**Hand-over note: visit to the home-help company**

They rent out household help to older people and busy families. They want a humanoid robot that walks on two legs, has two five-fingered hands, and can clear a table, load a dishwasher and put crockery away in homes built for people. They would take 12,000 a year and repair them in their own depots.

What they need:
- It passes ordinary doors: no taller than 1.9 m, and no wider than 500 mm with its arms hanging.
- At most 70 kg, so that two fitters can lift it.
- 10 kg in each hand, held at arm's length for a few seconds and carried while walking. It must also handle a wine glass.
- It works at counters 900 mm high and puts a plate on a shelf 1.8 m up.
- It walks at 1 m/s.
- Five hours' work at an average draw of 460 W. The supply is 50 V nominal, to suit their test benches, and never above 60 V DC.
- It recharges within two hours, and nobody has to plug it in.
- Dry rooms, up to 35 °C.
- Children will touch it: no cables outside, and joints closed against small fingers.
- ISO 13482 applies. Anyone must be able to stop it by hand, and it must not topple when they do.
- A depot fitter changes a damaged hand in half an hour with hand tools.
- Works cost: 15,000 euros at most.

Our side is the usual one for a robot maker: machining, paint, a press shop, moulding, board assembly, a foundry, sheet metal and printing for prototypes. Suppliers cover forgings, springs, textiles, rubber, glass, gears, extrusions, bearings, motors and cells.

# The design

## What a plate and a full bag ask of the joints

The shelf sets the arm. With the shoulder 1,397 mm up and the palm 595 mm from it, a hand at 1.8 m is √(595² − 403²) = 438 mm ahead of the shoulder, about 310 mm clear of the chest.

- Shoulder: 10 × 9.81 × 0.595 = 58 N m, plus about 13 for a 5 kg arm, makes 71.
- Elbow: 34 N m from the load. Wrist: 14.
- Waist lean, with the trunk upright but turned, and both arms out to one side: 2 × 71 = 142 N m.
- Knees in a squat: half of 81 kg is 397 N. The ankle's 45 degrees put the knee at most 290 mm ahead of it, so 115 N m.
- Knee speed: at 1 m/s I assume a 0.4 s swing with 60 degrees of bend, which peaks at 60π / 0.4 = 471 degrees a second.

The trunk bows from the hips. That takes about 118 N m for 30 kg of upper body 0.4 m out, and 96 for the load at the shoulders. Two hips give 300. A waist pitch joint would add at least 1.7 kg of motor, gear and bearing.

## Twenty-eight axes, three drives

A drive tailored to each joint would be lighter, but the cost aim rules out that many dies and gear sizes. Three sizes serve 28 rotary axes.

| Drive | Joints | Size, mm | Motor, gear | Peak / rated, N m |
|---|---|---|---|---|
| Large, 10 | waist, hips, knees | 104 × 62 | 4 N m, 50:1 | 150 / 55 |
| Medium, 10 | shoulders, arm twist, elbows, ankle roll | 72 × 52 | 1.3 N m, 100:1 | 85 / 28 |
| Small, 8 | neck, forearm twist, wrists | 54 × 44 | 0.28 N m, 100:1 | 19 / 5.4 |

The peaks allow 25 to 35 per cent for gear loss. A 10:1 planetary gear would need a 15 N m motor for the same 150 N m, so I take strain wave gears. At the knee's 500 degrees a second, 50:1 turns the rotor at 4,170 rpm; 100:1 would need twice that. The slower waist lean and hip rolls take 100:1, rated 96 N m; the lean gives 200, and the hip rolls are held to 150.

In each drive a crossed-roller bearing carries the next link's bending. The rotor has two ball bearings of its own.

## An ankle too slim for a drum

A 104 mm drive would stand out of an ankle 91 mm deep. Ankle pitch is therefore worked by a roller screw in the calf, pushing and pulling a 36 mm lever. The motor's 1.3 N m on a 2 mm lead gives 2π × 1.3 / 0.002 = 4,080 N, or 3,470 N at 85 per cent. That is 125 N m. The full 795 N at the ball of one foot, 0.14 m ahead, needs 111. At 45 degrees either way the lever shrinks to 25 mm and the torque to 87 N m; I accept that for the slim leg. Bent that far, both feet must share the load, which asks 56 N m each.

## The battery is the backbone

Fourteen rows of eight 21700 cells give 50.4 V nominal and 58.8 V when full. They hold 112 × 3.6 × 5.7 = 2,298 Wh. Split between the thighs, the 7.7 kg of cells would have to be swung at every step. They stand in the torso instead, in a tray that also carries the shoulders; without end flanges, fins and bosses it is 193 wide, 278 high and 77 deep. A separate spine beside a battery box would duplicate that wall. The price is that changing the pack means stripping the torso.

Exposed charging contacts would collect dirt and need exact docking. A receiver coil in each shoe, above 4 mm of rubber, only needs the robot to stand on a mat.

## Frames from dies

At 12,000 a year, angle-shaped frames milled from solid would waste most of each block. They are die-cast in A380 with about one degree of draft, and only seats, bores and threads are machined. Down to the wrist, both arms use the same frames, which saves dies.

The shoulder frame's neck is 50 wide. With the arm out and the plate lying flat it bends under 76 N m. At 6 mm thick that would be 76,000 / 300 = 253 MPa, above A380's yield of about 160. With a 3.8 mm pad, 9.8 in all, I estimate 158 MPa at its worst spot, which leaves nothing in hand. The pad is therefore 6 mm thick, right up to the foot. That makes 12 mm and 76,000 / 1,200 = 63 MPa nominal, and 158 × (9.8 / 12)² = 105 MPa at the worst spot. It still needs a load test. In the same pose the deltoid frame's neck, 47 wide and 9.5 thick, bends under about 67 N m: 67,000 / 707 = 95 MPa nominal. The shoulder frame would have had as much with the 3.8 mm pad, so this neck must be thickened too.

## Sixteen joints, six motors a hand

A 12 × 32 mm gear motor doesn't fit a 28 mm finger link, and sixteen a hand would break the cost aim. One motor in the palm closes each digit through a tendon, an elastic cord opens it, and a sixth motor swings the thumb. The finger then wraps round what it meets, but its joints can't be posed singly.

The tendon pulls 0.8 / 0.0034 = 235 N. On a straight knuckle its arm is 4.5 mm, so 1.06 N m, and it grows with bending. A 10 kg bag on four fingers, held near the palm, asks 24.5 N × 22.5 mm = 0.55 N m each. On a longer carry the motor's rated 0.3 N m pulls only 88 N: 0.40 N m on a straight knuckle, 0.58 at 30 degrees of bend, before friction and the cord. How long the grip lasts without overheating has to be worked out. Silicone fingertips over force sensors are for the wine glass.

## Closing the gaps

A one-piece suit would have to come off for every repair. I use moulded PC-ABS shells, 2.2 mm thick on the limbs, with knit laminated to the pale ones. Stretch gussets of 1 mm close the crooks of knees and elbows, and sleeves close shoulders and neck. Hook-and-loop hems let a fitter in.

## Power, data and the stop button

Cables outside would snag, so each limb's harness runs from drive to drive through hollow shafts with bores of 15, 8.5 and 5.4 mm. Two fans behind the tray move air over its nine fins, through grilles in the back.

Cutting power at once would drop the robot. The stop button first tells the controller to crouch. Its second contact opens the main contactor after about 2 s, whatever the controller does. A squat can't hold itself without power, so waist, hips, knees and ankles need brakes that close when it goes. Those drives are full inside and must grow longer for them, which also sets the hips further apart. How much longer has to be worked out: at the full 70 kg, with both loads, a knee in the squat takes 441 N × 0.29 m = 128 N m, so on its rotor the brake must hold 128 / 50 = 2.6 N m.

## Building and opening it

Motors, gears, bearings, cells, cameras, computer modules and screws are bought. Each drive is built and tested on the bench. The trunk is built up from the pelvis through the waist to the battery with its boards, the shoulder yoke and the neck. Each joint is wired before it closes. The covers of torso and head follow. The legs and arms, built and covered aside, are hung last.

To change a hand, the fitter pulls off the glove and the wrist sleeve, takes off the hand's two shells, unplugs the harness, lifts the taped wrist cap and undoes four M3 screws.

## Against the brief

- Height: met, about 1.73 of 1.9 m. Width: met with the elbows bent about 30 degrees, 430 of 500 mm over the elbow guards; with the arms hanging straight, the hands would hit the thighs.
- Mass: 61 kg without the brakes and thicker ribs; to be tested with them. At the full 70 kg one foot carries 90 × 9.81 = 883 N with both loads, not 795, and the ankle needs 124 of its 125 N m. That leaves nothing for push-off, so a longer lever or a stronger calf motor has to be worked out before walking is tested at that weight.
- 10 kg in each hand at arm's length: to be tested with the trunk upright, because of the shoulder and deltoid frames. The drives can do it for short holds; the shoulder works at 71 of 85 N m, well above its rated 28. Missed with the trunk turned and leaning fully toward the load: I estimate 215 N m at the waist lean, which has 200. The controller must therefore stop that lean at 10 of its 25 degrees: 142 + 73 × sin 10° / sin 25° = 172 N m.
- The same load while walking: to be tested. On one foot the hip roll takes about 795 N × 0.126 m = 100 N m, below its peak of 150. Taken half the time, it heats like a steady 100 / √2 = 71 N m. With the 50:1 gear the drive is rated only 55, so this joint has the waist lean's 100:1 gear, rated 96. At its 250 degrees a second the rotor again turns at 4,170 rpm. At 70 kg, and with each hip say 10 mm further out for the brakes, the steady load is 883 × 0.136 / √2 = 85 N m, still below 96.
- Counter and shelf: met for reach, √(595² − 497²) = 327 mm ahead of the shoulder at 900 mm and 438 at 1.8 m; setting a plate down level on the shelf is to be tested.
- Table and dishwasher: with the trunk bowed level the palm hangs 920 − 595 = 325 mm up, and lower in a squat; the work itself is to be tested.
- Wine glass: to be tested.
- 1 m/s: to be tested.
- Five hours: met only by a new pack run flat, 2,298 Wh / 460 W = 5.0 h; missed with any reserve or an aged pack. Would the buyer allow half an hour on the mat in between, for 0.85 kWh more? A pack aged to 80 per cent then gives 1.84 + 0.85 = 2.69 kWh; five hours take 2.3, and the rest is for reserve and the brakes' coils.
- 50 V, under 60 V: met at the pack, 58.8 V at most. A brake resistor cuts in above 59 V; hard braking is to be tested.
- Two-hour charge: 2.3 kWh at 1.7 kW is 1.4 h before the taper; to be tested, as is finding the mat unaided.
- 35 °C: to be tested.
- No cables outside: missed at the ankles, wrists, waist and thumbs, where short runs can be reached between the covers.
- Closed joints: met at shoulders and neck; to be tested at elbows, knees and hips; missed at the waist, ankles, wrist slots and finger joints. Stretch sleeves must close the first three, with an open mesh at the waist, where the fans draw their air. The trunk turns 90 degrees either way, so the upper hem there must slide round under it. Gloves must close the hands but leave fingertips and palm cameras free; both also cover the cables. Whether the elastic cords still open gloved fingers is to be tested.
- Stopped by hand without toppling: missed, because without brakes the squat gives way when the power goes. The only stop button is also 1.33 m up, between the shoulder blades, where a child or a seated person may fail to reach it; a second one must be fitted lower down. ISO 13482, and a crouch within 2 s: to be tested with them.
- Hand change in half an hour: to be tested.
- 12,000 a year: the processes suit it; line rates are to be tested.
- Works cost: not costed; the parts and the assembly have to be priced against the 15,000 euros before release. Shared drives, common arm frames and six motors a hand serve it.

One more weak spot: at the drives' peak torque I estimate 150 to 175 MPa in the pelvis, thigh, shin and upper arm frames, about A380's yield. They need load tests before the dies are cut. Their ribs must be thickened first, and by how much has to be worked out against the room that harness and covers leave; that and the brakes have 9 kg to share.

The model that follows doesn't have the brakes, thicker ribs and deltoid neck, stronger ankle drive, second stop button, stretch sleeves and gloves yet. It stays unreleased until they are in it.

design.py (build123d, millimetres) builds the pieces and their assembly, and ends with product, the parts list, where each made piece names the folder of its shop programs. Part 1 of 5:

FILE: design.py
"""X is forward, Y to its left, Z up; each link's origin lies on its joint."""

import functools
import math
from bisect import bisect
from collections import defaultdict
from itertools import accumulate
from types import SimpleNamespace as Sizes

from build123d import *


# ---------------------------------------------------------------- skeleton
HIP_Y, LEG_Y, ROLL_TILT = 126, 108, 20
THIGH, SHIN, ANKLE_DROP, SOLE = 390, 410, 58, 52
LEAN_Z, LEAN_X, WAIST_Z = 70, -60, 166
SHOULDER_X, SHOULDER_Y, SHOULDER_Z, ARMHOLE_Y = -10, 163, 487, 116
NECK_X, NECK_Z, YOKE_TOP = 22, 640, 559
UPPER_ARM, FOREARM, WRIST = 250, 200, 65
SEAT_REACH, DELTOID_REACH, ROOT_REACH = 98, 51, 50  # from a hinge to the rear face of the twist actuator under it
KNUCKLE_X, FINGER_PITCH, PHALANX = 100, 21, (45, 28, 25)
THUMB_AT, THUMB_REACH = (46, 27, -10), 22

BOW = 24
STANCE = {"waist lean": 11, "waist twist": -42, "neck turn": 10, "neck nod": 4,
          "shoulder pitch": (20, 57), "shoulder roll": (7, 25), "arm twist": (2, 31), "elbow": (82, 82),
          "forearm twist": (25, 70), "wrist pitch": (0, 0), "wrist yaw": (4, 15),
          "hip pitch": (62, 62), "hip roll": (0, 0), "leg twist": (0, 0), "knee": (55, 55), "ankle roll": (0, 0),
          "curl": (30, 30), "thumb swing": (60, 30), "thumb curl": (50, 50)}
# Least and greatest angle, degrees a second.
TRAVEL = {"waist lean": (-25, 25, 200), "waist twist": (-90, 90, 250), "neck turn": (-80, 80, 250), "neck nod": (-40, 40, 250),
          "shoulder pitch": (-60, 170, 300), "shoulder roll": (-8, 140, 300), "arm twist": (-90, 90, 300), "elbow": (0, 135, 300),
          "forearm twist": (-150, 150, 360), "wrist pitch": (-60, 60, 360), "wrist yaw": (-60, 60, 360),
          "hip pitch": (-35, 150, 400), "hip roll": (-20, 45, 250), "leg twist": (-90, 90, 400), "knee": (0, 135, 500),
          "ankle pitch": (-45, 45, 300), "ankle roll": (-25, 25, 300), "curl": (0, 90, 200), "thumb swing": (0, 90, 200)}

# ---------------------------------------------------------------- skin
# Rows are (along, least across, most across, half width, fullness); on the limbs they run downward and across is forward.
WALL, COVER_BOSS, COVER_DRAFT = 2.2, 9.4, 1.5
SEAT_END = 148
# hub: the radius of the round boss over the joint, and how far it stands above the dome. light: along the limb, and its foot above the land. lead: the hole in the shell under it
KNEE_GUARD = Sizes(half=45, up=54, down=80, land=43.5, height=10, wall=2, hub=(33, 2.5), light=(68, 2), lead=68)
ELBOW_GUARD = Sizes(half=36, up=50, down=53, land=41.5, height=8, wall=2, hub=(26, 2.5), light=(43, 1.2), lead=-45.5)
WRIST_CAP = Sizes(half=25, up=25, down=30, land=26, height=8, wall=1.6, hub=None, light=(21, 1.6))
HUB_BEVEL, LIGHT_D, LEAD_HOLE = (3, 4, 1.2), 6, 3  # the boss's foot is so much wider, at that height; its crown's rise
SEAT_ROWS = [(-16, -104, 58, 62, 2.6), (10, -112, 62, 65, 2.6), (50, -106, 66, 68, 2.5), (100, -94, 68, 72, 2.4), (SEAT_END - 0.3, -83, 68, 72, 2.4)]
SEAT_RIM = [(2, -125), (-2, -104), (-12, -64), (22, -54), (50, -38), (63, -10), (63, 40), (50, 56), (48, 80)]
SEAT_INNER_RIM = [(2, -125), (-2, -104), (2, -94), (20, -87), (37, -76), (54, -71), (70, -60), (91, -34), (97, -8), (94, 8), (85, 22), (63, 36), (50, 56), (48, 80)]
THIGH_ROWS = [(SEAT_END - THIGH + 0.3, -83, 68, 72, 2.4), (-170, -71, 66, 68, 2.4), (-100, -61, 62, 61, 2.6), (-50, -56, 60, 56, 3), (-18, -54, 59, 54, 3.2)]
KNEE_NOTCH, THIGH_CUT = 59.5, ((-56, 0), (-196, -80))
SHIN_ROWS = [(-50, -29, 29, 52, 6), (-40, -42, 42, 52, 6), (-20, -54, 54, 52, 6), (0, -58, 58, 52, 6), (25, -54, 58, 52, 5), (55, -44, 58, 53, 3.8), (95, -54, 57, 56, 2.8),
             (140, -72, 56, 57, 2.5), (200, -68, 53, 53, 2.3), (290, -57, 46, 44, 2.2), (360, -50, 41, 37, 2.3), (394, -50, 41, 36, 2.3)]
SHIN_RELIEF = [(-70, 42), (-32, 28), (0, 0), (72, -50), (72, -80), (-70, -80)]
SHIN_HEM = [(354, -60), (386, -14), (388, 14), (368, 50), (400, 50), (400, -60)]
ARM_R, ARM_TOP = 46, DELTOID_REACH + 52 - UPPER_ARM
UPPER_ARM_ROWS = [(ARM_TOP + 0.5, -ARM_R, ARM_R, ARM_R, 2), (-95, -ARM_R, ARM_R, ARM_R, 2), (-60, -45, 46, 47, 2.7), (-25, -45, 45, 48, 4), (15, -44, 44, 48, 5), (58, -42, 42, 48, 5)]
ELBOW_EDGE, BICEPS_CUT = -22, ((-45, 19.5), (-112, 47.5))
ROOT_END = ROOT_REACH + 44
ROOT_ROWS = [(-34, -25, 25, 38.7, 6), (-25, -34, 34, 38.7, 6), (-12, -41, 41, 38.7, 6), (0, -43, 43, 38.7, 6), (20, -42, 41, 38.7, 5), (50, -41, 38, 38.7, 3.2), (ROOT_END - 0.3, -39, 38, 38.7, 2.3)]
ROOT_RELIEF = [(-60, -28), (-20, -28), (6, 4), (70, 56), (-60, 56)]
FOREARM_ROWS = [(ROOT_END - FOREARM + 0.3, -38.7, 38.7, 38.5, 2.3), (-60, -36, 36, 38.5, 2.5), (-30, -33, 33, 38, 3), (0, -32, 32, 37.3, 4.3), (26, -31, 31, 36.3, 4.4)]
WRIST_SLOT, WRIST_SLOT_END, WRIST_PRONG = -30, (14, 25), 24
# Torso rows: height, half width, back, front, fullness.
TORSO_ROWS = [(112, 100, -94, 88, 2.9), (168, 107, -100, 93, 3), (250, 110, -102, 101, 3), (340, 113, -107, 111, 2.9), (400, 114, -113, 116, 2.8), (432, 115.5, -114, 112, 2.7),
              (487, 128, -106, 96, 2.5), (530, 121, -90, 79, 2.3), (549, 103, -78, 71, 2.2), (560, 84, -68, 67, 2.1)]
TORSO_SEAM, TORSO_HEM, APRON = -5, 165, (58, 92)
BAND_ROWS = [(140, 96, -92, 82, 3), (150, 100, -95, 86, 3), (160, 102, -96, 88, 3), (169, 103, -97, 89, 3)]
PELVIS_ROWS = [(-135, -3.5, 127, 57, 2.3), (-112, -5, 127, 57.5, 2.3), (-82, -13.5, 127, 58, 2.3), (-55, -30, 127, 58, 2.3), (-24, -42, 127, 58, 2.3)]
PELVIS_DRUM, PELVIS_OPEN = 57.5, (-59, 46)
HIP_BALL = [(57.5, -30), (57.2, 0), (56.6, 30), (53.5, 42), (44, 53), (25, 61), (0, 63)]  # radius, forward along the roll axis
HIP_RING = Sizes(z=5, r=31, width=1.6, depth=0.6)  # the seam round the cap on its outer side
# Shoe rows: forward of the ankle, half width, height.
SHOE_ROWS = [(-72, 41, 104), (-30, 45, 113), (10, 47, 116), (45, 48, 104), (80, 49, 80), (120, 49, 60), (193, 45, 47)]
SHOE_WELT = [(-110, 20), (-10, 20), (10, 36), (70, 36), (105, 19), (230, 19)]
SHOE_MID, SHOE_FLOOR, SHOE_COLLAR = 14, 9, (-57, 40, 38.5, 26)
# Head rows: above the rim, half width, from the chin to both ends and to the widest line, fullness toward crown and chin.
CHIN, RIM_SLOPE, VISOR_PULL, EAR_X = (98, -48), 48, 60, -26
HEAD_ROWS = [(0, 74, 0, 228, 150, (2.3, 1.8)), (30, 73, 12, 236, 158, (2.3, 1.8)), (57, 71, 27, 240, 161, (2.3, 1.85)), (90, 65, 49, 228, 156, (2.2, 1.9)),
             (112, 57, 66, 209, 149, (2.1, 2)), (130, 44, 86, 188, 143, (2, 2)), (141, 29, 105, 170, 140, (2, 2)), (146, 16, 120, 156, 139, (2, 2)), (148, 4, 134, 143, 138.5, (2, 2))]
HEAD_PLATE, TEMPLE = 2.5, (21, 72.5, 57)
NECK_WAIST, DELTOID, KNIT, SOFT_SKIN, SLEEVE, HEM = 55, 50, 1, 1.6, 125, 10
HAND_ROWS = [(31, 35, -19, 30, 3.2), (48, 41, -19, 26, 3.5), (72, 44.5, -19, 21, 4.2), (90, 44.5, -19, 16, 4.7)]
THUMB_WINDOW = (35, 72, 17)

# ---------------------------------------------------------------- actuators
# z runs from the output face, 0, back to the rear face. Pairs are (front, rear) along z or (inner, outer) across.
# tie: the screws that mount it. case: two screws that hold it together until then. dowel: through spline, housing and cover into the frame; key: the output's dowel.
# socket: the width of the bus socket. phase: the stator's three pins.
# tight: the rotor shaft in its bearings, k5. grams: stator, rotor, wave generator, flexspline, circular spline, inner and outer ring, motor and output encoder ring.
LARGE = Sizes(name="Large", gear="Large", d=104, length=62, proud=1.5, plate=6, pilot=24, cheek=34, ratio=50, rated=55, peak=150, cable=3,
              tie=Sizes(m=4, count=6, circle=94, seat=-8, length=60), out=Sizes(m=5, count=6, circle=52),
              case=Sizes(angles=(120, 300), seat=-6, length=55), dowel=(4, 45), key=(5, 20), socket=20, phase=2,
              race=70, race_end=-12.5, hub_end=-19.5, cup=81, wave=(-20.5, -27), face=-27.5, flange=3.5, barrel=93,
              bearing=("6805", 25, 37, 7, 28.8), bearings_at=(-29.5, -39.5), boss=44, tight=0.015, shaft_bore=20.5, tube=(15, 19),
              stator=(56, 86), stator_at=(-33, -48), rotor_end=-49.5, ring=1.2, board_at=-52, board=1.6, floor=2.5, spigot=83,
              motor="86 x 15, 48 V, 4 N m peak", grams=(290, 90, 185, 150, 370, 305, 345, 6, 3))
MEDIUM = Sizes(name="Medium", gear="Medium", d=72, length=52, proud=1.5, plate=5, pilot=16, cheek=23, ratio=100, rated=28, peak=85, cable=2.5,
               tie=Sizes(m=3, count=4, circle=64, seat=-6.5, length=50), out=Sizes(m=4, count=6, circle=32),
               case=Sizes(angles=(90, 270), seat=-6, length=45), dowel=(3, 40), key=(4, 16), socket=14, phase=1.5,
               race=52, race_end=-9.5, hub_end=-15.5, cup=52, wave=(-16.3, -21.5), face=-22, flange=3, barrel=63,
               bearing=("6802", 15, 24, 5, 17.9), bearings_at=(-24, -32), boss=29, tight=0.012, shaft_bore=12, tube=(8.5, 11),
               stator=(38, 57), stator_at=(-26.5, -39), rotor_end=-40, ring=1, board_at=-42.2, board=1.2, floor=2, spigot=54.6,
               motor="57 x 12, 48 V, 1.3 N m peak", grams=(100, 36, 60, 50, 175, 100, 135, 3, 1))
SMALL = Sizes(name="Small", gear="Small", d=54, length=44, proud=1.5, plate=4, pilot=11, cheek=16.5, ratio=100, rated=5.4, peak=19, cable=2,
              tie=Sizes(m=2.5, count=4, circle=47, seat=-3.3, length=45), out=Sizes(m=3, count=4, circle=22),
              case=Sizes(angles=(90, 270), seat=-3.3, length=40), dowel=(3, 35), key=(3, 14), socket=10, phase=1.5,
              race=32, race_end=-8, hub_end=-12.5, cup=37, wave=(-13.2, -17.5), face=-18, flange=2.6, barrel=46,
              bearing=("6800", 10, 19, 5, 12.9), bearings_at=(-19.8, -26.5), boss=23, tight=0.01, shaft_bore=8, tube=(5.4, 7.2),
              stator=(29.6, 41), stator_at=(-22, -32), rotor_end=-33.7, ring=0.8, board_at=-35.4, board=1, floor=1.8, spigot=38.8,
              motor="41 x 10, 48 V, 0.28 N m peak", grams=(36, 19, 25, 20, 85, 42, 68, 1.5, 0.5))
LEAN = Sizes(**vars(LARGE) | dict(gear="Lean", ratio=100, rated=96, peak=200))  # the large actuator with the slower gear
HIP_ROLL = Sizes(**vars(LEAN) | dict(peak=150))  # the same, with its peak held down by the driver
PITCH = {2: 0.4, 2.5: 0.45, 3: 0.5, 4: 0.7, 5: 0.8, 6: 1, 8: 1.25}  # ISO metric coarse
CLEAR = {2: 2.4, 2.5: 2.9, 3: 3.4, 4: 4.5, 5: 5.5}
SOCKET_HEAD = {2.5: 4.5, 3: 5.5, 4: 7}  # ISO 4762
PILOT, PILOT_PLAY, PRESS, STOCK, DRAFT, LEAD = 2.5, 0.04, 0.02, 0.5, 1, 0.3
REGISTER, REGISTER_PLAY, DOWEL_OUT = 1.5, 0.02, 3.5  # the spigots that centre the gear, H6/h5; how far the dowels stand out
PHASE_ANGLES, SOCKET_TAILS, LEAD_LANDS, PASSAGE = (120, 180, 240), 2.6, 7.5, 3.5  # the stator's pins; the socket's tails and the onward lead's lands, from the rim; the gap for leads that pass
BARREL_SLEEVE, SPINE_SLEEVE = (35, 1.5), (52, 2)  # length, wall
COVER_SCREWS, OUTPUT_SCREWS = (12, 16, 20, 25, 30, 35, 40, 45), (16, 18, 20, 22, 25)


# ---------------------------------------------------------------- link frames
def frame_sizes(cheek, foot, reach, web, **more):
    """A die-cast angle. Its cheek lies under z = 0 round the hinge axis, Z; its foot stands at x = reach round an axis along X.
    cheek, foot: the actuator and which of its faces is bolted there. web: the plan. ribs: (path, side outline). lean: the foot's draft.
    pad: extra thickness behind the neck, where no rib has room; where it runs out; its radius. fins: ribs on the back.
    notch: how far the cheek's actuator is turned. stubs: blocks that carry the ribs on through the neck, as (plan, height). braces: a zigzag rib between the two, against twist."""
    plain = dict(root=0, hub=cheek[0].length / 2, shift=0, plate=cheek[0].plate, tilt=0, lean=DRAFT, inward=False, flipped=False, ribs=(), rib=3, posts=(), post_top=0, lugs=(),
                 foot_plate=foot[0].plate, pad=(0, 0, 0, 0), fins=(), notch=0, stubs=(), braces=())
    return Sizes(cheek=cheek, foot=foot, reach=reach, web=web, **plain | more)


def channel(lo, hi, low_rib, high_rib):
    """Plan and edge ribs of a web, from the points of its two edges."""
    side = [(lo[1][0], -9), (lo[1][0] + 0.5, low_rib), (lo[-1][0], high_rib), (lo[-1][0], -9)]
    return dict(web=[*lo, *hi[::-1]], ribs=[(edge[1:], side) for edge in (lo, hi)])


def gussets(half, reach, side, neck=None):
    edges = [[(0, way * (neck or half)), (reach - 2, way * half)] for way in (-1, 1)]
    return dict(web=[*edges[0], *edges[1][::-1]], ribs=[([(side[0][0] - 1, way * half), (reach - 2, way * half)], side) for way in (-1, 1)], root=half)


THIGH_REACH, ARM_REACH, FOREARM_REACH, NECK_REACH = THIGH - SEAT_REACH - LARGE.length, -ARM_TOP, FOREARM - ROOT_END, NECK_Z - YOKE_TOP - SMALL.length
# The thigh's web lies on the leg's inner side, where the floor's force passes the knee; the right leg's frames mirror the left's.
THIGH_FRAME = frame_sizes((LARGE, "rear"), (LARGE, "output"), THIGH_REACH, root=36, posts=[(106, 2), (200, 0)], post_top=68, pad=(3.8, 76, 102, 44), notch=12,
                          stubs=[([(40, -6.4), (62, -5.4), (70, -7.6), (70, -2), (62, 0), (40, -1)], 19), ([(38, 21.5), (56, 22), (70, 23), (70, 28), (38, 27.6)], 19)],
                          braces=[(64, -3.5), (82, 27), (97, -13), (123, 30)],
                          **channel([(0, -8), (62, -5.5), (165, -36), (THIGH_REACH - 2, -36)], [(0, 28), (62, 28), (165, 36), (THIGH_REACH - 2, 36)], 17, 44))
UPPER_ARM_FRAME = frame_sizes((MEDIUM, "rear"), (MEDIUM, "output"), ARM_REACH, root=25, posts=[(74, -2), (114, 0)], post_top=57, pad=(4.8, 60, 100, 23.5), notch=-19,
                              stubs=[([(24, -23.7), (52, -23.9), (52, -20.5), (24, -18.5)], 12), ([(30, -2), (46, -4.5), (52, -2), (52, 3.2), (46, 0.9), (30, 1.1)], 12)],
                              braces=[(50.5, 0.5), (67.5, -21.5), (78.5, 12)],
                              **channel([(0, -24), (46, -24), (105, -25), (ARM_REACH - 2, -25)], [(0, 2), (46, 1), (105, 25), (ARM_REACH - 2, 25)], 10, 32))
FOREARM_FRAME = frame_sizes((SMALL, "rear"), (SMALL, "output"), FOREARM_REACH, root=18, posts=[(48, 0), (86, 0)], post_top=48, rib=2.5, pad=(4, 40, 70, 21.5), foot_plate=6,
                            **channel([(0, -13), (33, -13), (70, -18), (FOREARM_REACH - 2, -18)], [(0, 13), (33, 13), (70, 18), (FOREARM_REACH - 2, 18)], 5, 26))
SHOULDER_FRAME = frame_sizes((MEDIUM, "rear"), (MEDIUM, "output"), SHOULDER_Y - ARMHOLE_Y, plate=6, foot_plate=7, rib=4, pad=(6, 40, 46, MEDIUM.cheek),
                             **gussets(25, SHOULDER_Y - ARMHOLE_Y, [(31, -9), (31.5, 1), (45, 30), (45, -9)]))
DELTOID_FRAME = frame_sizes((MEDIUM, "output"), (MEDIUM, "rear"), DELTOID_REACH, pad=(4.5, 38, 49, MEDIUM.cheek), **gussets(25, DELTOID_REACH, [(29, -9), (29.5, 1), (49, 36), (49, -9)], 22.5))
ROOT_FRAME = frame_sizes((MEDIUM, "output"), (SMALL, "rear"), ROOT_REACH, posts=[(40.6, 6.5)], post_top=50, rib=2.5, pad=(3, 42, 49, MEDIUM.cheek), **gussets(17, ROOT_REACH, [(36, -9), (36.5, 1), (48, 30), (48, -9)]))
HIP_LUGS = (-20, 20)
HIP_REACH = HIP_Y - 4 - LARGE.length
HIP_FRAME = frame_sizes((LARGE, "rear"), (LARGE, "output"), HIP_REACH, lugs=[(0, y) for y in HIP_LUGS], **gussets(36, HIP_REACH, [(44, -9), (44.5, 1), (58, 34), (58, -9)]))
NECK_FRAME = frame_sizes((SMALL, "rear"), (SMALL, "output"), NECK_REACH, rib=2.5, **gussets(18, NECK_REACH, [(25, -9), (25.5, 1), (35, 24), (35, -9)]))
HEAD_REACH = round(sum(a * b for a, b in zip(CHIN, polar(1, 90 - RIM_SLOPE))) - HEAD_PLATE, 2)
HEAD_FRAME = frame_sizes((SMALL, "output"), (SMALL, "rear"), HEAD_REACH, rib=2.5, **gussets(15, HEAD_REACH, [(28, -9), (28.5, 1), (36, 24), (36, -9)], 13))
SPINE_REACH = WAIST_Z - LARGE.length - LEAN_Z
SPINE_FRAME = frame_sizes((LARGE, "output"), (LARGE, "rear"), SPINE_REACH, hub=-LEAN_X - LARGE.plate, flipped=True, lean=0.6, rib=4, **gussets(40, SPINE_REACH, [(-1, -9), (-0.5, 3), (32, 78), (32, -9)]))
SEAT_RIB, SEAT_LUGS, SEAT_SHIFT = 42, [(86, -58), (88, 42)], LEG_Y - HIP_Y
SEAT_BACK, SEAT_RISE = (round(v, 2) for v in polar(LARGE.length / 2, ROLL_TILT))
SEAT_EDGES = [[(-8, -40.6), (58, -41.5), (85, SEAT_SHIFT - SEAT_RIB), (106, SEAT_SHIFT - SEAT_RIB)], [(-8, 40.6), (20, 40.6), (78, SEAT_SHIFT + SEAT_RIB), (106, SEAT_SHIFT + SEAT_RIB)]]
SEAT_FINS = [[*SEAT_EDGES[0][:2], (106, SEAT_EDGES[0][1][1])], SEAT_EDGES[1]]  # the inner fin runs straight on to the foot
SEAT_GUSSET = [(72, -38.5), (106, -38.5)], [(74, -60), (74.5, -27), (102.5, 25), (106, 25), (106, -60)]  # over the inner fin: path and side outline
SEAT_FRAME = frame_sizes((LARGE, "output"), (LARGE, "rear"), SEAT_REACH + SEAT_RISE, hub=SEAT_BACK, shift=SEAT_SHIFT, tilt=ROLL_TILT, lean=0.6, root=SEAT_RIB, rib=6, web=SEAT_EDGES[0] + SEAT_EDGES[1][::-1],
                         ribs=[*(([(84, SEAT_SHIFT + way * SEAT_RIB), (106, SEAT_SHIFT + way * SEAT_RIB)], [(85, -60), (85.5, -28), (93.5, 8), (94.5, 78), (106, 78), (106, -60)]) for way in (-1, 1)), SEAT_GUSSET],
                         fins=[(path, [(-7, 10), (-6.5, -6), (18, -29), (76, -53), (104, -49), (104.5, 10)]) for path in SEAT_FINS])
WRIST_FRAME = frame_sizes((SMALL, "output"), (SMALL, "rear"), -SMALL.length / 2, shift=WRIST, inward=True, plate=8, foot_plate=5, root=(-39, 0), web=[(-12, -10), (14, 6), (-2, 34), (-14, 43), (-24, 43), (-24, 22)])
PELVIS_POST, PELVIS_WEB = 12, 8
# The tail under the lean actuator is an I-beam with a collar round the hip actuators. The actuator's front bears on its milled saddle, so the foot takes no bowing moment.
TAIL = Sizes(low=3, top=17.2, half=22, web=8, collar=LARGE.d / 2 + 0.6, flank=[(2, 21), (40, 42)],
             belly=[(-40, -24), (-53, -23.5), (-84, -4), (-102, 3)], pocket=[(-89, 11.4), (-89, 5), (-81, 1.6), (-55, -15.8), (-53.2, -15), (-57, 0), (-55.5, 11.4)], cores=[(-95, 8.5), (-104, 10), (-113, 10), (-122, 8.8)], core=5, core_web=6)
SADDLE = (-88, -62, LEAN_Z - LARGE.d / 2 - 0.05)
PELVIS_FRAME = frame_sizes((LARGE, "rear"), (LARGE, "rear"), LEAN_X - LARGE.length, shift=LEAN_Z, hub=-PELVIS_WEB / 2, plate=PELVIS_WEB, inward=True, root=(-54, 0), foot_plate=7, notch=225,
                           web=[(-20, -47), (-20, 30), (-53, 16), (-54.5, 0), (-49.5, -22)], posts=[(-65, 4)])

# ---------------------------------------------------------------- shin, ankle and foot
SHIN_POSTS = [(160, 23, 33), (300, 12, 26)]  # along, forward, and half the length
SHIN_EDGES = [(0, -33, 33), (50, -30, 40), (115, 6, 42), (215, 5, 37), (300, -5, 29), (380, -12, 16), (SHIN, -11, 11)]  # along, rear and front edge of the web
SHIN_WEB = [(-70, 37), (108, 37), (145, 33), (212, 33), (290, 26), (310, 26), (368, 12), (460, 12)]  # along, back of the web from the leg's middle
SHIN_BRACES, SHIN_BRACE = [(56, 37.5), (91, -7), (101, 39.5), (123, 8.5), (148, 38), (171, 8), (196, 35.5), (218, 6.5), (243, 32), (264, 1.5), (290, 27.5), (310, -3.5), (333, 21), (351, -7), (375, 14.5), (391, -8.5)], (3, 5, 10)  # a zigzag rib against twist; its thickness above and below that corner
SHIN_PAD, SHIN_RIB = (3, 52, 86), [(54, -50), (54.5, -12), (90, 11), (SHIN, 11), (SHIN, -50)]  # as a frame's pad; the ribs' side outline
ANKLE_BOSS, ANKLE_PIN, ANKLE_HALF, SIDE_PLAY, BUSH = (14, 24), (10, 35), 18.5, 0.15, 14  # radius and width; diameter and length
ANKLE_EAR = [(-14, 13), (2, 12.8), (9, 9), (13, 3), (13, -3), (9, -9), (2, -12.4), (-14, -19), (-14, -26), (-22, -26), (-38, -12), (-44, -6), (-46, 0), (-44, 6), (-38, 10)]
ANKLE_PLATE, ANKLE_RIB = 8, [(-15, -12), (-15, -52), (-23, -52), (-35, -36), (-39, -12)]
ANKLE_BRIDGE, LEVER, ROD_PIN, CALF_EYE = -17, 36, (8, 35), (92, -22)
ROD_END = Sizes(r=11, width=24, narrow=12, bore=8.03, length=42, thread=25, m=8, shoulder=26, nut=4)  # ISO 12240-4 series K; shoulder: from the eye to what it is screwed into
EYE_SCREW, EYE_TOP = (8, 25, 6, 11), -ROD_END.narrow / 2 - SIDE_PLAY  # ISO 7379: shoulder and its length, thread and its length
ROLL_X, FOOT_DECK, COIL, COIL_X = -14, 4.5, (84, 62, 5), 116
FOOT_REACH = -ROLL_X - MEDIUM.length
FOOT_FRAME = frame_sizes((MEDIUM, None), (MEDIUM, "rear"), FOOT_REACH, hub=SOLE - SHOE_FLOOR - FOOT_DECK, plate=FOOT_DECK, inward=True, root=36.8,
                         web=[(-172, -14), (-150, -33), (-60, -38), (30, -36), (56, -18), (56, 18), (30, 36), (-60, 38), (-150, 33), (-172, 14)],
                         ribs=[([(-150, way * 20), (FOOT_REACH - 2, way * 17)], [(-149, -9), (-148.5, 2), (FOOT_REACH - 2, 50), (FOOT_REACH - 2, -9)]) for way in (-1, 1)])
HEEL_PAD = Sizes(thick=2.5, toe=-66, full=(-48, -24), heel=48)  # under the deck, where no rib has room: where it starts, is at its full thickness, and runs out
# The screw drive in the calf; z runs toward the ankle, and its rear cover is the small actuator's.
CALF = Sizes(eye=-89, anchor=6, neck=16, stator=(22, 41), stator_at=(8, -32), lip=(12, 15), bearing=("7000", 10, 26, 8, 15.1), end=34, flange=6, guide=(26, 31), guide_end=130,
             screw=10, lead=2, screw_end=121, nut=(22, 31), piston=34, rod=(11, 15), rod_length=140, rod_bore=86, rated=45, peak=125,
             magnet=(25, 3), sensor=(66, 129, 6, 3))  # the ring under the piston; the strip that reads it: from, to, width and thickness

# ---------------------------------------------------------------- torso but for the cells' pattern
CELL, CELL_PITCH, CELL_ROWS, CELL_COLUMNS = (21.2, 70), 21.5, 14, 8  # size 21700
ROW_PITCH = round(CELL_PITCH * math.sqrt(3) / 2, 2)
BUSBAR, CELL_PAD, LID, CELL_ROOM = 0.5, 1, 1, (184, 264)
FUSE_LINK, END_BUSBAR = (9, 1, 1), 13  # the square slot round a weld: side, width, and the bridge that melts if that cell shorts; a strip's width over one row, clear of the next row's cans
TRAY = Sizes(back=-42, floor=3, half=96.5, low=WAIST_Z + LARGE.plate, high=450, flange=85, fin=9, fins=9)
TRAY.front = TRAY.back + TRAY.floor + 2 * (CELL_PAD + BUSBAR) + CELL[1] + LID
CELLS_Z = (TRAY.low + TRAY.high) / 2
TRAY_FEET, DRIVER_HOLE = [(x, y) for x in (-52, 46) for y in (-76, 76)], 10
TRAY_PIN, TRAY_PINS = (4, 12), [(-54, -50), (48, 50)]
TRAY_SLOT = Sizes(width=TRAY_PIN[0] + PILOT_PLAY, length=6, depth=7, lead=0.5)  # the tray slips over the first dowel with a hole of this width, and over the second with a slot
SHELL_POSTS, CHEST_POST, BACK_POST = [(y, z) for y in (-26, 26) for z in (TRAY.low + 2.6, TRAY.high - 2.6)], 71, -77
WAIST_PLATE, BAND_LUGS = (126, 172, 6), [(0, -72), (0, 72)]
BUTTON, BUTTON_Z, BUTTON_Y, STOP_HEAD = (16, 18), 424, 15, (22, 4)  # the stop and the power button, between the shoulder blades
SPEAKER, SPEAKER_AT, RADIO, RADIO_Z, RESISTOR, RESISTOR_Z = (28, 6), (44, -58), (44, 24, 5), 414, (64, 36, 9), 216
YOKE = Sizes(half=ARMHOLE_Y - MEDIUM.length, wall=5, roof=4, chamfer=18, side=[(-48, 440), (-48, 512), (-7, 540), (-7, 570), (51, 570), (51, 536), (30, 500), (30, 440)],
             screws=[(x, y) for x in (-28, 14) for y in (-40, 40)])
POWER_BOARD, POWER_Z, POWER_X, BOARD_HOLES = (110, 100, 1.6), 258, -58, 5
# Where the cables end on that board, seen from behind. Each branch's fuse holder stands beside its plug, on a peg: x and diameter.
BRANCHES, FUSE_PEG = {"right arm": (9, 27), "left arm": (9, 17), "neck": (9, 7), "right leg": (5.5, -5), "waist and left leg": (5.5, -18)}, (29.1, 2.4)
POWER_PLUGS = {"pack minus": (-26, -40), "from the contactor": (47, 12), "ahead of the contactor": (-49, 8), "brake resistor": (29, -40), "computer": (-49, -12), "computer's buses": (-49, 26),
               "cell taps": (-30, 45), "power button": (6, 45), "stop button": (15, 45), "contactor": (24, 45), "charging relay": (38, 45), "left fan": (-8, 36), "right fan": (0, 36), **BRANCHES}
COMPUTER, COMPUTER_Z, STANDOFF = (100, 130, 1.6), 320, 10
GPU, GPU_PITCH, HEAT_SINK, FAN, FAN_HOLES = (70, 45, 5), 50, (72, 100, 20, 4), (60, 15), 50
WAIST_WAY, HEAD_WAY, HEAD_VENTS = (-52, 0), (-143, 42), [(-108, -38), (-108, 38)]
BACK_FANS, CONTACTOR, IMU = [(-35, 376), (35, 376)], (36, 44), (11, 8, 14)
FUSE, FUSE_AT, RELAY_AT, FUSE_SCREWS = (24, 16, 20), (46, 49), (46, -49), (-16, 16)
THERMISTOR, THERMISTOR_ROWS, VENT, VENTS = (3.5, 12), (2, 6, 11), (12, 18, 5), [(-66, 328), (66, 328)]  # the vent's hole, and its head's diameter and height
DUCT = Sizes(r=30, wall=1.4, gap=1, slot=3.5, pitch=6, slots=9)  # from each rear fan to its grille in the back
WAY_BUSH, TERMINAL_BUSH, FOOT_BUSH, PALM_BUSH = (12, 6), (8, 3), (6, 4), (9, 3)  # hole and length
CONTACTOR_X, CONTACTOR_SCREWS, IMU_AT = 52, (-23, 23), (-77, 7.5)

# ---------------------------------------------------------------- hands and head
FINGER = Sizes(width=19, half=8.5, edge=7, tongue=8, play=0.15, shoulder=8.9, pin=3, tendon=4.5, tendon_hole=2.2, stub=(8, 5, 19),
               groove=2.6, pulley=3.3, heel=[(-8.7, 0), (-8.6, 5), (-4, 7.5)])  # the heel stops a joint when it is straight
TENDON, CORD = 0.8, 1.5  # a braided line closes a finger and a stretched elastic cord opens it
FINGER_PIN, KNUCKLE_PIN = (3, 18), (3, 36)
FINGERS = {name: FINGER_PITCH * k for name, k in (("index", 1.5), ("middle", 0.5), ("ring", -0.5), ("little", -1.5))}
PALM_POSTS, PALM_POST, PALM_DECK, PALM_RISER = [(41, -12), (41, 12)], 16, 3, (31, 36)
FINGER_MOTOR, MOTOR_X, MOTOR_Z, MOTOR_PITCH = (12, 32, 4, 12), 46.5, 9.5, 13  # diameter, length, shaft and its length
FINGER_TORQUE, FINGER_RPM = (0.3, 0.8), 90  # N m at the gear motor's shaft, rated and peak; its speed
SHAFT_BUSH = (6, 3)  # outer diameter and length; it keeps the tendon's pull and the thumb's load off the gear motors
THUMB_BRACKET = Sizes(half=4.7, plate=3, hub=5.5, cheek=5.2, step=5.8, screws=(-3.5, 3.5), shaft=17.5)  # hub and cheek: the radius and half the width of the thumb's base in it
TOUCH, TOUCH_X = (6, 6, 1), 15.6  # the sensor under each fingertip
SPOOL = (4.6, 3, 6)  # rim and core radius, width
HAND_BOARD, HAND_BOARD_AT, HAND_BOARD_HOLES, HAND_BOARD_LIFT = (34, 52, 1), (66, -9), [(-14, 0), (14, 0)], 2
CAMERA, PALM_CAMERA, PALM_WAY = (14, 7, 8, 5), (41, 0), (41.5, -22.5)  # side, depth, lens and its length
TOWER, TOWER_HALF = [(-52, 0), (-58, 52), (-76, 80), (-80, 0)], 26
HEAD_FAN, HEAD_FAN_X, HEAD_BOARD, HEAD_BOARD_X = (40, 10), -182, (24, 60, 6), -143


# ---------------------------------------------------------------- lofts and outlines
def tan(angle):
    return math.tan(math.radians(angle))


def polar(radius, angle):
    return radius * math.cos(math.radians(angle)), radius * math.sin(math.radians(angle))


def section(x, y0, y1, z0, z1, n, mid, slope, side):
    """The outline across X at x: y0 to y1 wide at height mid, z0 to z1 high. n: 2 an ellipse, 6 nearly square. Both halves lean in by the draft."""
    y, half, edges = (y0 + y1) / 2, (y1 - y0) / 2, []
    for high, power in zip((z1 - mid, z0 - mid), n):
        lean = min(slope * abs(high), 0.6 * half)
        turns = [k * math.pi / 200 for k in range(201)]
        rise = [abs(math.sin(t)) ** (2 / power) if 0 < k < 200 else 0 for k, t in enumerate(turns)]
        fine = [Vector(x, y + (half - lean * r) * math.copysign(abs(math.cos(t)) ** (2 / power), math.cos(t)), mid + high * r) for t, r in zip(turns, rise)]
        run = [0, *accumulate((b - a).length for a, b in zip(fine, fine[1:]))]
        spots = [(bisect(run, s := run[-1] * k / 12) - 1, s) for k in range(1, 12)]
        points = [fine[0], *(fine[i] + (fine[i + 1] - fine[i]) * ((s - run[i]) / (run[i + 1] - run[i])) for i, s in spots), fine[-1]]
        ways = [Vector(0, -lean, way * high).normalized() * (run[-1] / 12) for way in (1, -1)]
        edges.append(Edge.make_spline(points, ways, parameters=list(range(13)), scale=False))
    return Wire([edges[side < 0], Edge.make_line((x, y0, mid), (x, y1, mid))] if side else edges)


def rounded(s, depth, how):
    """Rows that close the end s over depth: a "dome", a barrel about "z", or "flat" with an edge of that radius."""
    x, y0, y1, z0, z1, n, mid = s
    y, out = (y0 + y1) / 2, []
    for f in (0.12, 0.2, 0.3, 0.4, 0.5, 0.6, 0.7, 0.8, 0.87, 0.93, 0.97, 0.99, 1):
        fy, fz = {"dome": (f, f), "z": (f, 1 - (1 - f) ** 4 * 1.3), "flat": (1, 1)}[how]
        edge = abs(depth) * (1 - f) * (how == "flat")
        out.append((x + depth * (1 - math.sqrt(1 - f * f)), y + (y0 - y) * fy + edge, y + (y1 - y) * fy - edge, mid + (z0 - mid) * fz + edge, mid + (z1 - mid) * fz - edge, n, mid))
    return out


def even(rows, count):
    """Rows at even steps, on curves that pass through the given ones and never overshoot them."""
    flat = [(*r[:5], *(r[5] if isinstance(r[5], tuple) else (r[5], r[5])), r[6]) for r in rows]
    steps = [math.hypot(b[0] - a[0], max(abs(v - u) for u, v in zip(a[1:5], b[1:5]))) for a, b in zip(flat, flat[1:])]
    rates = [[(v - u) / h for u, v in zip(a, b)] for a, b, h in zip(flat, flat[1:], steps)]
    slopes = [rates[0], *([2 * p * q / (p + q) if p * q > 0 else 0 for p, q in zip(a, b)] for a, b in zip(rates, rates[1:])), rates[-1]]
    out = []
    for i in range(count):
        s, k = i * sum(steps) / (count - 1), 0
        while k < len(steps) - 1 and s > steps[k]:
            s, k = s - steps[k], k + 1
        t, h = s / steps[k], steps[k]
        r = [(1 + 2 * t) * (1 - t) ** 2 * a + t * (1 - t) ** 2 * h * p + t * t * (3 - 2 * t) * b + t * t * (t - 1) * h * q for a, b, p, q in zip(flat[k], flat[k + 1], slopes[k], slopes[k + 1])]
        out.append((*r[:5], (r[5], r[6]), r[7]))
    return out


def laid(rows, wall=0, start=None, end=None, count=14):
    """The sections of a body, or with a wall those of the room in it, which runs past an open end."""
    if wall:
        last = len(rows) - 1
        slope = lambda k, i: (rows[min(k + 1, last)][i] - rows[max(k - 1, 0)][i]) / (rows[min(k + 1, last)][0] - rows[max(k - 1, 0)][0])
        rows = [(r[0], *(r[i] + wall * math.hypot(1, slope(k, i)) * (1 if i % 2 else -1) for i in range(1, 5)), *r[5:]) for k, r in enumerate(rows)]
    for way, how in ((1, start), (-1, end)):
        first, rest = (rows[0], rows[1:]) if way > 0 else (rows[-1], rows[-2::-1])
        first = (first[0] + way * (wall if how else -0.2 * bool(wall)), *first[1:])
        rows = ((rounded(first, way * max(how[0] - wall, 1), how[1]) if how else [first]) + rest)[::way]
    return even(rows, count)


def body(rows, wall=0, side=0, draft=COVER_DRAFT, at=Plane.XY, **ends):
    """A smooth solid along X through rows (x, y0, y1, z0, z1, n, mid). side: only what lies above or below mid."""
    rows = [(*r[:6], r[6] - side * bool(wall)) for r in laid(rows, wall, **ends)]
    near = [(rows[max(k - 1, 0)], rows[min(k + 1, len(rows) - 1)]) for k in range(len(rows))]
    steep = [min(math.hypot(1, max(abs(b[1] - a[1]), abs(b[2] - a[2])) / (b[0] - a[0])), 4) for a, b in near]
    return Solid.make_loft([at.location * section(*r, tan(draft) * s, side) for r, s in zip(rows, steep)])


def height(rows, x, y, side=1):
    """How far the skin of a body stands from its parting at x, y."""
    _, y0, y1, z0, z1, n, mid = min(laid(rows, count=400), key=lambda r: abs(r[0] - x))
    power = n[side < 0]
    return abs((z1 if side > 0 else z0) - mid) * (1 - abs((2 * y - y0 - y1) / (y1 - y0 - 2)) ** power) ** (1 / power)


def limb_rows(rows):
    return [(x, y0, y1, -half, half, n, 0) for x, y0, y1, half, n in rows]


def trunk_rows(rows, mid=0):
    """Rows given as (along, half width, least and most height, fullness), with the parting moved to 0."""
    return [(x, -half, half, z0 - mid, z1 - mid, n, 0) for x, half, z0, z1, n in rows]


def outline(points, z=0):
    return Wire.make_polygon([(x, y, z) for x, y in points])


def inset(points, by):
    """A polygon with each side moved inward."""
    turn = math.copysign(1, sum(a[0] * b[1] - a[1] * b[0] for a, b in zip(points, points[1:] + points[:1])))
    normals = [Vector(a[1] - b[1], b[0] - a[0]).normalized() * turn for a, b in zip(points, points[1:] + points[:1])]
    moves = [(m + n) * (by / (1 + m.dot(n))) for m, n in zip(normals[-1:] + normals[:-1], normals)]
    return [(x + move.X, y + move.Y) for (x, y), move in zip(points, moves)]


def rectangle(x0, x1, y0, y1):
    return [(x0, y0), (x1, y0), (x1, y1), (x0, y1)]


def prism(points, z0=-200, z1=200, at=Plane.XY):
    return Solid.extrude(at.location * Face(outline(points, z0)), at.z_dir * (z1 - z0))


def drafted(points, parting, up, down=0, draft=1.5):
    """A polygon at the parting, drawn up and down from it with draft."""
    levels = [(-down, down)] * bool(down) + [(0, 0)] + [(up, up)] * bool(up)
    return Solid.make_loft([outline(inset(points, far * tan(draft)), parting + z) for z, far in levels], ruled=True)


def drum(radius, z0, z1, x=0, y=0, draft=0):
    """A cylinder along Z, or with draft a cone that narrows from z0 toward z1."""
    base, length = Plane((x, y, z0), x_dir=(1, 0, 0), z_dir=(0, 0, z1 - z0)), abs(z1 - z0)
    return Solid.make_cone(radius, radius - length * tan(draft), length, base) if draft else Solid.make_cylinder(radius, length, base)


def turned(profile):
    """A solid of revolution about Z from (radius, z) corners."""
    return Solid.revolve(Face(Wire.make_polygon([(r, 0, z) for r, z in profile])), 360, Axis.Z)


def egg(half, up, down, z=0):
    """A guard's outline: blunt, and longer toward +X."""
    return Plane((0, 0, z), x_dir=(0, 0, 1), z_dir=(1, 0, 0)).location * section(0, -half, half, -up, down, (2.3, 2.3), 0, 0, 0)


# ---------------------------------------------------------------- shells
# The knit is laminated to the pale shells
def guard_room(guard, grow, z0, z1=80, draft=0):
    wires = [egg(guard.half + g, guard.up + g, guard.down + g, z) for z, g in ((z0, grow), (z1, grow + (z1 - z0) * tan(draft)))]
    return Solid.make_loft(wires, ruled=True)


def beyond_line(a, b, way):
    """All that lies to one side of the line from a to b."""
    return [a, (b[0] + (b[0] - a[0]), b[1] + (b[1] - a[1])), (b[0] + (b[0] - a[0]), way * 200), (a[0], way * 200)]


def rim_trim(rim):
    return [prism([*rim, (-40, rim[-1][1]), (-40, rim[0][1])])]


def thigh_trims():
    (x, y), _ = THIGH_CUT
    return [drum(KNEE_NOTCH, -9, 99), prism(beyond_line(*THIGH_CUT, -1)), prism(rectangle(x - 0.01, 0, -99, y + 0.01))]


def upper_arm_trims():
    (x, y), _ = BICEPS_CUT
    below = prism([(ELBOW_EDGE, -70), (80, -70), (80, 70), (x - 0.01, 70), (x - 0.01, y - 0.01), (ELBOW_EDGE, y - 0.01)])
    return [below - guard_room(ELBOW_GUARD, 0.1, -9, 99, -0.6), prism(beyond_line(*BICEPS_CUT, 1))]


def forearm_trims():
    """The slot in which the wrist swings, with a round end, between the two prongs that cover its actuator."""
    prong = [drum(WRIST_PRONG, -9, 99, draft=-0.1), prism([(WRIST_SLOT - 1, -WRIST_PRONG + 2), (0, -WRIST_PRONG + 0.3), (0, WRIST_PRONG - 0.3), (WRIST_SLOT - 1, WRIST_PRONG - 2)])]
    return [prism(rectangle(WRIST_SLOT, 60, -60, 60), -5, 90).cut(*prong), wrist_slot_end()]


def wrist_slot_end():
    with BuildSketch(Plane.XZ) as end, Locations((WRIST_SLOT + 1, -1)):
        Ellipse(WRIST_SLOT_END[0], WRIST_SLOT_END[1])
    return Solid.extrude(Pos(0, -60) * end.sketch.face(), (0, 120, 0))


def torso_trims(front):
    armholes = [prism(rectangle(400, 600, way * ARMHOLE_Y, way * 200)) for way in (1, -1)]
    low, high = APRON
    if not front:
        return [*armholes, prism(rectangle(0, TORSO_HEM, -200, 200))]
    return [*armholes, *(prism([(TORSO_ROWS[0][0] - 1, way * low), (TORSO_HEM, way * high), (TORSO_HEM, way * 200), (0, way * 200)]) for way in (1, -1))]


def pelvis_trims():
    x, y = PELVIS_OPEN
    return [prism(rectangle(x, 99, y, 199)) - drum(PELVIS_DRUM + 0.1, -9, 99), drum(99, HIP_Y - 64, 99)]


def shell_sizes(rows, trims, screws=(), guard=None, barrel=0, wall=WALL, steep=False, **ends):
    """steep: its end faces stand so tall that they need draft. screws: x, y, and how far from the parting the frame lies under the +Z and the -Z half"""
    return Sizes(rows=rows, trims=trims, screws=screws, guard=guard, barrel=barrel, wall=wall, steep=steep, ends=ends)


SEAT_SCREWS = [(x, y, *[round(SEAT_RIB - (y + 75) * tan(0.6 * DRAFT) + 0.07, 2)] * 2) for x, y in SEAT_LUGS]
SEAT_OUTER = shell_sizes(limb_rows(SEAT_ROWS), lambda: rim_trim(SEAT_RIM), SEAT_SCREWS, count=8)
SEAT_INNER = shell_sizes(limb_rows(SEAT_ROWS), lambda: rim_trim(SEAT_INNER_RIM), SEAT_SCREWS, count=8)
THIGH_SHELL = shell_sizes(limb_rows(THIGH_ROWS), thigh_trims, [(-x, y, 37, 37) for x, y in THIGH_FRAME.posts], count=8)
SHIN_SHELL = shell_sizes(limb_rows(SHIN_ROWS), lambda: [prism(SHIN_RELIEF) - drum(KNEE_GUARD.half - 2, -9, 99), prism(SHIN_HEM)],
                         [(x, y, half, half) for x, y, half in SHIN_POSTS], KNEE_GUARD, count=32)
UPPER_ARM_SHELL = shell_sizes(limb_rows(UPPER_ARM_ROWS), upper_arm_trims, [(-x, y, 31, 31) for x, y in UPPER_ARM_FRAME.posts], ELBOW_GUARD, count=12)
ROOT_SHELL = shell_sizes(limb_rows(ROOT_ROWS), lambda: [drafted(ROOT_RELIEF, -2, 60, draft=-0.6)], [(x, y, ROOT_FRAME.post_top - 26, 31) for x, y in ROOT_FRAME.posts], steep=True, count=16)

FOREARM_SHELL = shell_sizes(limb_rows(FOREARM_ROWS), forearm_trims, [(-x, y, 26, 26) for x, y in FOREARM_FRAME.posts], count=8)
CHEST_SHELL = shell_sizes(trunk_rows(TORSO_ROWS, TORSO_SEAM), lambda: torso_trims(True), [(z, y, CHEST_POST - TORSO_SEAM, 0) for y, z in SHELL_POSTS], wall=2.5, count=26)
BACK_SHELL = shell_sizes(trunk_rows(TORSO_ROWS, TORSO_SEAM), lambda: torso_trims(False), [(z, y, 0, TORSO_SEAM - BACK_POST) for y, z in SHELL_POSTS], wall=2.5, count=26)
PELVIS_SHELL = shell_sizes(limb_rows(PELVIS_ROWS), pelvis_trims, [(x, y, PELVIS_POST, PELVIS_POST) for x, y in PELVIS_FRAME.posts], barrel=PELVIS_DRUM, steep=True, start=(9, "flat"), count=24)
HAND_BACK = shell_sizes(trunk_rows(HAND_ROWS), lambda: [], [(x, y, PALM_POST, 0) for x, y in PALM_POSTS], wall=1.6, steep=True, count=7)
PALM_SHELL = shell_sizes(trunk_rows(HAND_ROWS), lambda: [drafted(rectangle(*THUMB_WINDOW, 60), -2, 40, draft=-1), drum(CAMERA[2] / 2 + 1, 5, 40, *PALM_CAMERA, draft=-2)], [(x, y, 0, 0) for x, y in PALM_POSTS], wall=1.6, steep=True, count=7)


def between_ends(shell, depth=0):
    """Two faces with draft, just inside a shell's ends; the room in it runs past an open end."""
    first, last = shell.rows[0][0] + 0.1, shell.rows[-1][0] - 0.1
    return drafted(rectangle(first + (depth if "start" in shell.ends else -0.2 * bool(depth)), last + 0.2 * bool(depth), -200, 200), -2, 120, draft=0.7)


def shell_body(shell, side, depth):
    """One half's outer shape, or what lies deeper than depth in it. Every half is drawn above its parting."""
    rows = shell.rows if side > 0 else [(x, y0, y1, -z1, -z0, n, 0) for x, y0, y1, z0, z1, n, _ in shell.rows]
    solid = body(rows, depth, 1, **shell.ends)
    if shell.steep:
        solid &= between_ends(shell, depth)
    if shell.guard:
        solid -= guard_room(shell.guard, 0.4 + depth, shell.guard.land - depth, draft=3)
    if shell.barrel:
        solid += drum(shell.barrel - depth, -bool(depth), 70 + depth, draft=0.7)
    return solid


def shell_screws(shell, side):
    """Each screw's x, y, the height of its head and of the frame under it, and its length."""
    for x, y, *seats in shell.screws:
        head = round(min(height(shell.rows, x + dx, y + dy, side) for dx, dy in ((3.5, 0), (-3.5, 0), (0, 3.5), (0, -3.5))) - 0.3, 1)
        seat = seats[side < 0]
        yield x, y, head, seat, next(n for n in COVER_SCREWS if n >= head - seat + 4.5)


def screw_well(x, y, head, seat):
    """Clearance hole and countersink of an ISO 10642 M3."""
    return Pos(x, y) * turned([(0, seat - 1), (1.7 + (head - seat) * tan(0.6), seat - 1), (1.7, head - 1.66), (3.4, head + 0.04), (3.4, head + 12), (0, head + 12)])


def button_land():
    return round(height(BACK_SHELL.rows, BUTTON_Z, BUTTON_Y + STOP_HEAD[0] / 2, -1) - 0.3, 1)


def back_ducts():
    """From the rear fans to the skin"""
    mouth = TORSO_SEAM - POWER_X + FAN[1] + DUCT.gap
    return [drum(DUCT.r, mouth, mouth + 60, z, y, -0.6) - drum(DUCT.r - DUCT.wall, mouth, mouth + 60, z, y, 0.6) for y, z in BACK_FANS]


def back_openings():
    """The fans' grilles, and the seats of the two buttons"""
    land, r = button_land(), DUCT.r - DUCT.wall - 2
    with BuildSketch(Plane.XY.offset(land - 25)) as plan:
        for y, z in BACK_FANS:
            for off in ((k - DUCT.slots // 2) * DUCT.pitch for k in range(DUCT.slots)):
                with Locations((z + off, y)):
                    SlotOverall(round(2 * math.sqrt(r * r - off * off)), DUCT.slot, rotation=90)
        with Locations((BUTTON_Z, -BUTTON_Y), (BUTTON_Z, BUTTON_Y)):
            Circle(BUTTON[0] / 2 + 0.05)
    return [*(Solid.extrude(face, (0, 0, 40)) for face in plan.sketch.faces()), *(drum(STOP_HEAD[0] / 2 + 0.3, land, land + 9, BUTTON_Z, way * BUTTON_Y, -3) for way in (1, -1))]


def half_shell(shell, side, hand=1):
    """side: the half above or below the parting. hand: -1 for its mirror image across Y."""
    with BuildPart() as half:
        add(shell_body(shell, side, 0))
        add(shell_body(shell, side, shell.wall), mode=Mode.SUBTRACT)
        if trims := shell.trims():
            add(trims, mode=Mode.SUBTRACT)
        screws = list(shell_screws(shell, side))
        middle = shell_body(shell, side, shell.wall / 2)
        add([drum(COVER_BOSS / 2, head + 8, seat, x, y, draft=1) & middle for x, y, head, seat, _ in screws])
        add([screw_well(x, y, head, seat) for x, y, head, seat, _ in screws], mode=Mode.SUBTRACT)
        if shell.guard:
            add(drum(LEAD_HOLE / 2, shell.guard.land - shell.wall - 1, shell.guard.land + 1, shell.guard.lead), mode=Mode.SUBTRACT)
        if shell is BACK_SHELL:
            add([duct & middle for duct in back_ducts()])
            add(back_openings(), mode=Mode.SUBTRACT)
        if side < 0:
            mirror(about=Plane.XY, mode=Mode.REPLACE)
        if hand < 0:
            mirror(about=Plane.XZ, mode=Mode.REPLACE)
    return half.part


# Stretch knit on a film of 30 Shore A natural rubber, which doubles its length under some 70 N as the limb straightens
# The knit that closes the crook of a knee or elbow, drawn as it lies in the stance: both shells, their cut edges, the bend, the radius left free, and how far up it reaches.
KNEE_CROOK = Sizes(shells=(THIGH_SHELL, SHIN_SHELL), edges=(THIGH_CUT, SHIN_RELIEF[2:4]), bend=-STANCE["knee"][0], free=54.5, top=220)
ELBOW_CROOK = Sizes(shells=(UPPER_ARM_SHELL, ROOT_SHELL), edges=(BICEPS_CUT, ROOT_RELIEF[2:4]), bend=STANCE["elbow"][0], free=52, top=114)


def crook_edges(crook):
    """In the upper shell's coordinates."""
    return [[Vector(p).rotate(Axis.Z, turn) for p in edge] for edge, turn in zip(crook.edges, (0, crook.bend))]


def crook_plane(crook):
    """The gusset's own coordinates; Z points out of the crook, and Y along the joint."""
    out = sum(((b - a).normalized() for a, b in crook_edges(crook)), Vector())
    return Plane((0, 0, 0), x_dir=(-out.Y, out.X, 0), z_dir=out)


def crook_bodies(crook, depth):
    places = [crook_plane(crook).location.inverse() * Rot(0, 0, turn) for turn in (0, crook.bend)]
    return [body(shell.rows, depth, at=Plane(place), **shell.ends) for shell, place in zip(crook.shells, places)]


def crook_wedge(crook):
    """What lies between the two cut edges and a hem beyond each, clear of the actuator and the guards."""
    (a, b), (c, e) = crook_edges(crook)
    apex = a + (b - a) * ((c - a).cross(e - c).Z / (b - a).cross(e - c).Z)
    first, second = (b - a).normalized(), (e - c).normalized()
    apex -= (first + second) * (HEM / abs(first.cross(second).Z))
    far = [apex + (q - p).normalized() * 400 for p, q in ((a, b), (c, e))]
    wedge = prism([(p.X, p.Y) for p in (apex, *far)], -99, 99).cut(drum(crook.free, -100, 100), prism(rectangle(-600, -crook.top, -600, 600)))
    if guard := crook.shells[1].guard:
        wedge = wedge.cut(*(Rot(0, 0, crook.bend) * Rot(turn, 0, 0) * guard_room(guard, 0.6, guard.land - 2.4, 100) for turn in (0, 180)))
    return crook_plane(crook).location.inverse() * wedge


def gusset(crook):
    with BuildPart() as part:
        add(crook_bodies(crook, -KNIT - 0.05))
        add(crook_wedge(crook), mode=Mode.INTERSECT)
        for room in crook_bodies(crook, -0.05):
            add(room, mode=Mode.SUBTRACT)
    return part.part


def dome(guard, depth=0):
    turns = [math.radians(a) for a in (0, 16, 32, 48, 62, 74, 82)]
    wires = [egg(*((v - depth) * math.cos(t) ** 0.55 - 0.6 * math.sin(t) for v in (guard.half, guard.up, guard.down)), (guard.height - depth) * math.sin(t) - 0.01 * bool(depth)) for t in turns]
    return Solid.make_loft(wires)


def guard_body(guard, depth=0):
    """The dome with its boss, or what lies deeper than depth in them."""
    if not guard.hub:
        return dome(guard, depth)
    (wider, foot, rise), r, top = HUB_BEVEL, guard.hub[0] - depth, guard.height + guard.hub[1] - depth
    rim, flank = (r, 0, top - rise), [(0, 0, top), (0, 0, foot - depth), (r + wider, 0, foot - depth)]
    boss = Face(Wire([*Wire.make_polygon([*flank, rim], close=False).edges(), Edge.make_tangent_arc(flank[0], (1, 0, 0), rim)]))
    return dome(guard, depth) + Solid.revolve(boss, 360, Axis.Z).rotate(Axis.Z, 45)


def guard_cap(guard, light=False):
    with BuildPart() as cap:
        add(guard_body(guard))
        add(guard_body(guard, guard.wall), mode=Mode.SUBTRACT)
        if light:
            with Locations((guard.light[0], 0, 0)):
                Cylinder(LIGHT_D / 2 + 0.05, 40, mode=Mode.SUBTRACT)
    return cap.part


def hip_ball(depth=0):
    points = [(max(r - depth, 0) if z < 50 else r * (1 - depth / 80), z - depth * min(max(z - 30, 0) / 25, 1) - bool(depth) * (z < 0)) for r, z in HIP_BALL]
    points = [(r, 0, z) for r, z in points]
    side = Edge.make_line(points[0], points[2])
    crown = Edge.make_spline(points[2:], [side % 0, (-1, 0, 0)])
    axis = (0, 0, points[0][2])
    return Solid.revolve(Face(Wire([side, crown, Edge.make_line(points[-1], axis), Edge.make_line(axis, points[0])])), 360, Axis.Z)


def hip_screws():
    return [(0, y, 61.5, 37, 30) for y in HIP_LUGS]


def hip_cover_slot():
    """The hip frame's foot passes through it."""
    return drafted(rectangle(-99, -30, -HIP_FRAME.root - 3, HIP_FRAME.root + 3), -31, 69)


def hip_side(radius, draft=0):
    """A round bar from outside toward the middle of the ring."""
    return Plane((0, 0, HIP_RING.z), x_dir=(0, 1, 0), z_dir=(1, 0, 0)).location * drum(radius, 36, 120, draft=draft)


def make_hip_cover():
    ring = hip_side(HIP_RING.r + HIP_RING.width / 2) - hip_side(HIP_RING.r - HIP_RING.width / 2)
    with BuildPart() as cover:
        add(hip_ball())
        add([hip_ball(WALL), hip_cover_slot(), ring - hip_ball(HIP_RING.depth)], mode=Mode.SUBTRACT)
        add([drum(COVER_BOSS / 2, head + 8, seat, x, y, draft=1) & hip_ball(WALL / 2) for x, y, head, seat, _ in hip_screws()])
        add([screw_well(*screw[:4]) for screw in hip_screws()], mode=Mode.SUBTRACT)
    return cover.part


def barrel_profile(size, length, wall):
    """A sleeve that is bonded round an actuator's output bearing; z is the actuator's."""
    r, top, lean = size.d / 2 + 0.1, -size.proud, length * tan(0.6)
    return [(r, top), (r + wall - 0.5, top), (r + wall, top - 1), (r + wall + lean, top - length), (r + lean, top - length)]


def barrel_sleeve(size, length, wall):
    with BuildPart() as sleeve:
        with BuildSketch(Plane.XZ):
            Polygon(*barrel_profile(size, length, wall), align=None)
        revolve(axis=Axis.Z)
    return sleeve.part


BAND_PLANE = Plane((0, 0, 0), x_dir=(0, 0, 1), z_dir=(1, 0, 0))


def band_body(depth=0):
    rows = [(x, -half, half, z0, z1, n, TORSO_SEAM) for x, half, z0, z1, n in BAND_ROWS]
    solid = body(rows, depth, draft=0, at=BAND_PLANE, count=6)
    return solid - drum(200, 0, BAND_ROWS[0][0] + depth) if depth else solid


def band_screws():
    return [(x, y, -BAND_ROWS[0][0] - 0.3, -WAIST_Z, 30) for x, y in BAND_LUGS]


def make_waist_band():
    floor = BAND_ROWS[0][0]
    with BuildPart() as band:
        add(band_body())
        add(band_body(WALL), mode=Mode.SUBTRACT)
        add([drum(COVER_BOSS / 2, floor + 1, WAIST_Z, x, y, draft=1) for x, y in BAND_LUGS])
        add([screw_well(*screw[:4]).mirror(Plane.XY) for screw in band_screws()], mode=Mode.SUBTRACT)
        with BuildSketch(Plane.XY.offset(floor)):
            Circle(LARGE.d / 2 + 5)
            with Locations((-76, 0), (70, 0)), GridLocations(0, 9, 1, 9):  # air inlets
                SlotOverall(14, 4)
            with Locations(SPEAKER_AT), GridLocations(5, 0, 4, 1):  # the loudspeaker's grille
                SlotOverall(15, 2.5, rotation=90)
        extrude(amount=WALL + 1, mode=Mode.SUBTRACT)
    return band.part


# ---------------------------------------------------------------- shoes
def shoe_body(depth=0):
    rows = [(x, -half, half, -18, top, (3, 3.5), SHOE_MID) for x, half, top in SHOE_ROWS]
    return body(rows, depth, start=(36, "z"), end=(46, "dome"), count=36)


def below_welt(lift=0):
    return prism([*((x, z + lift) for x, z in SHOE_WELT), (SHOE_WELT[-1][0], -60), (SHOE_WELT[0][0], -60)], at=Plane.XZ)
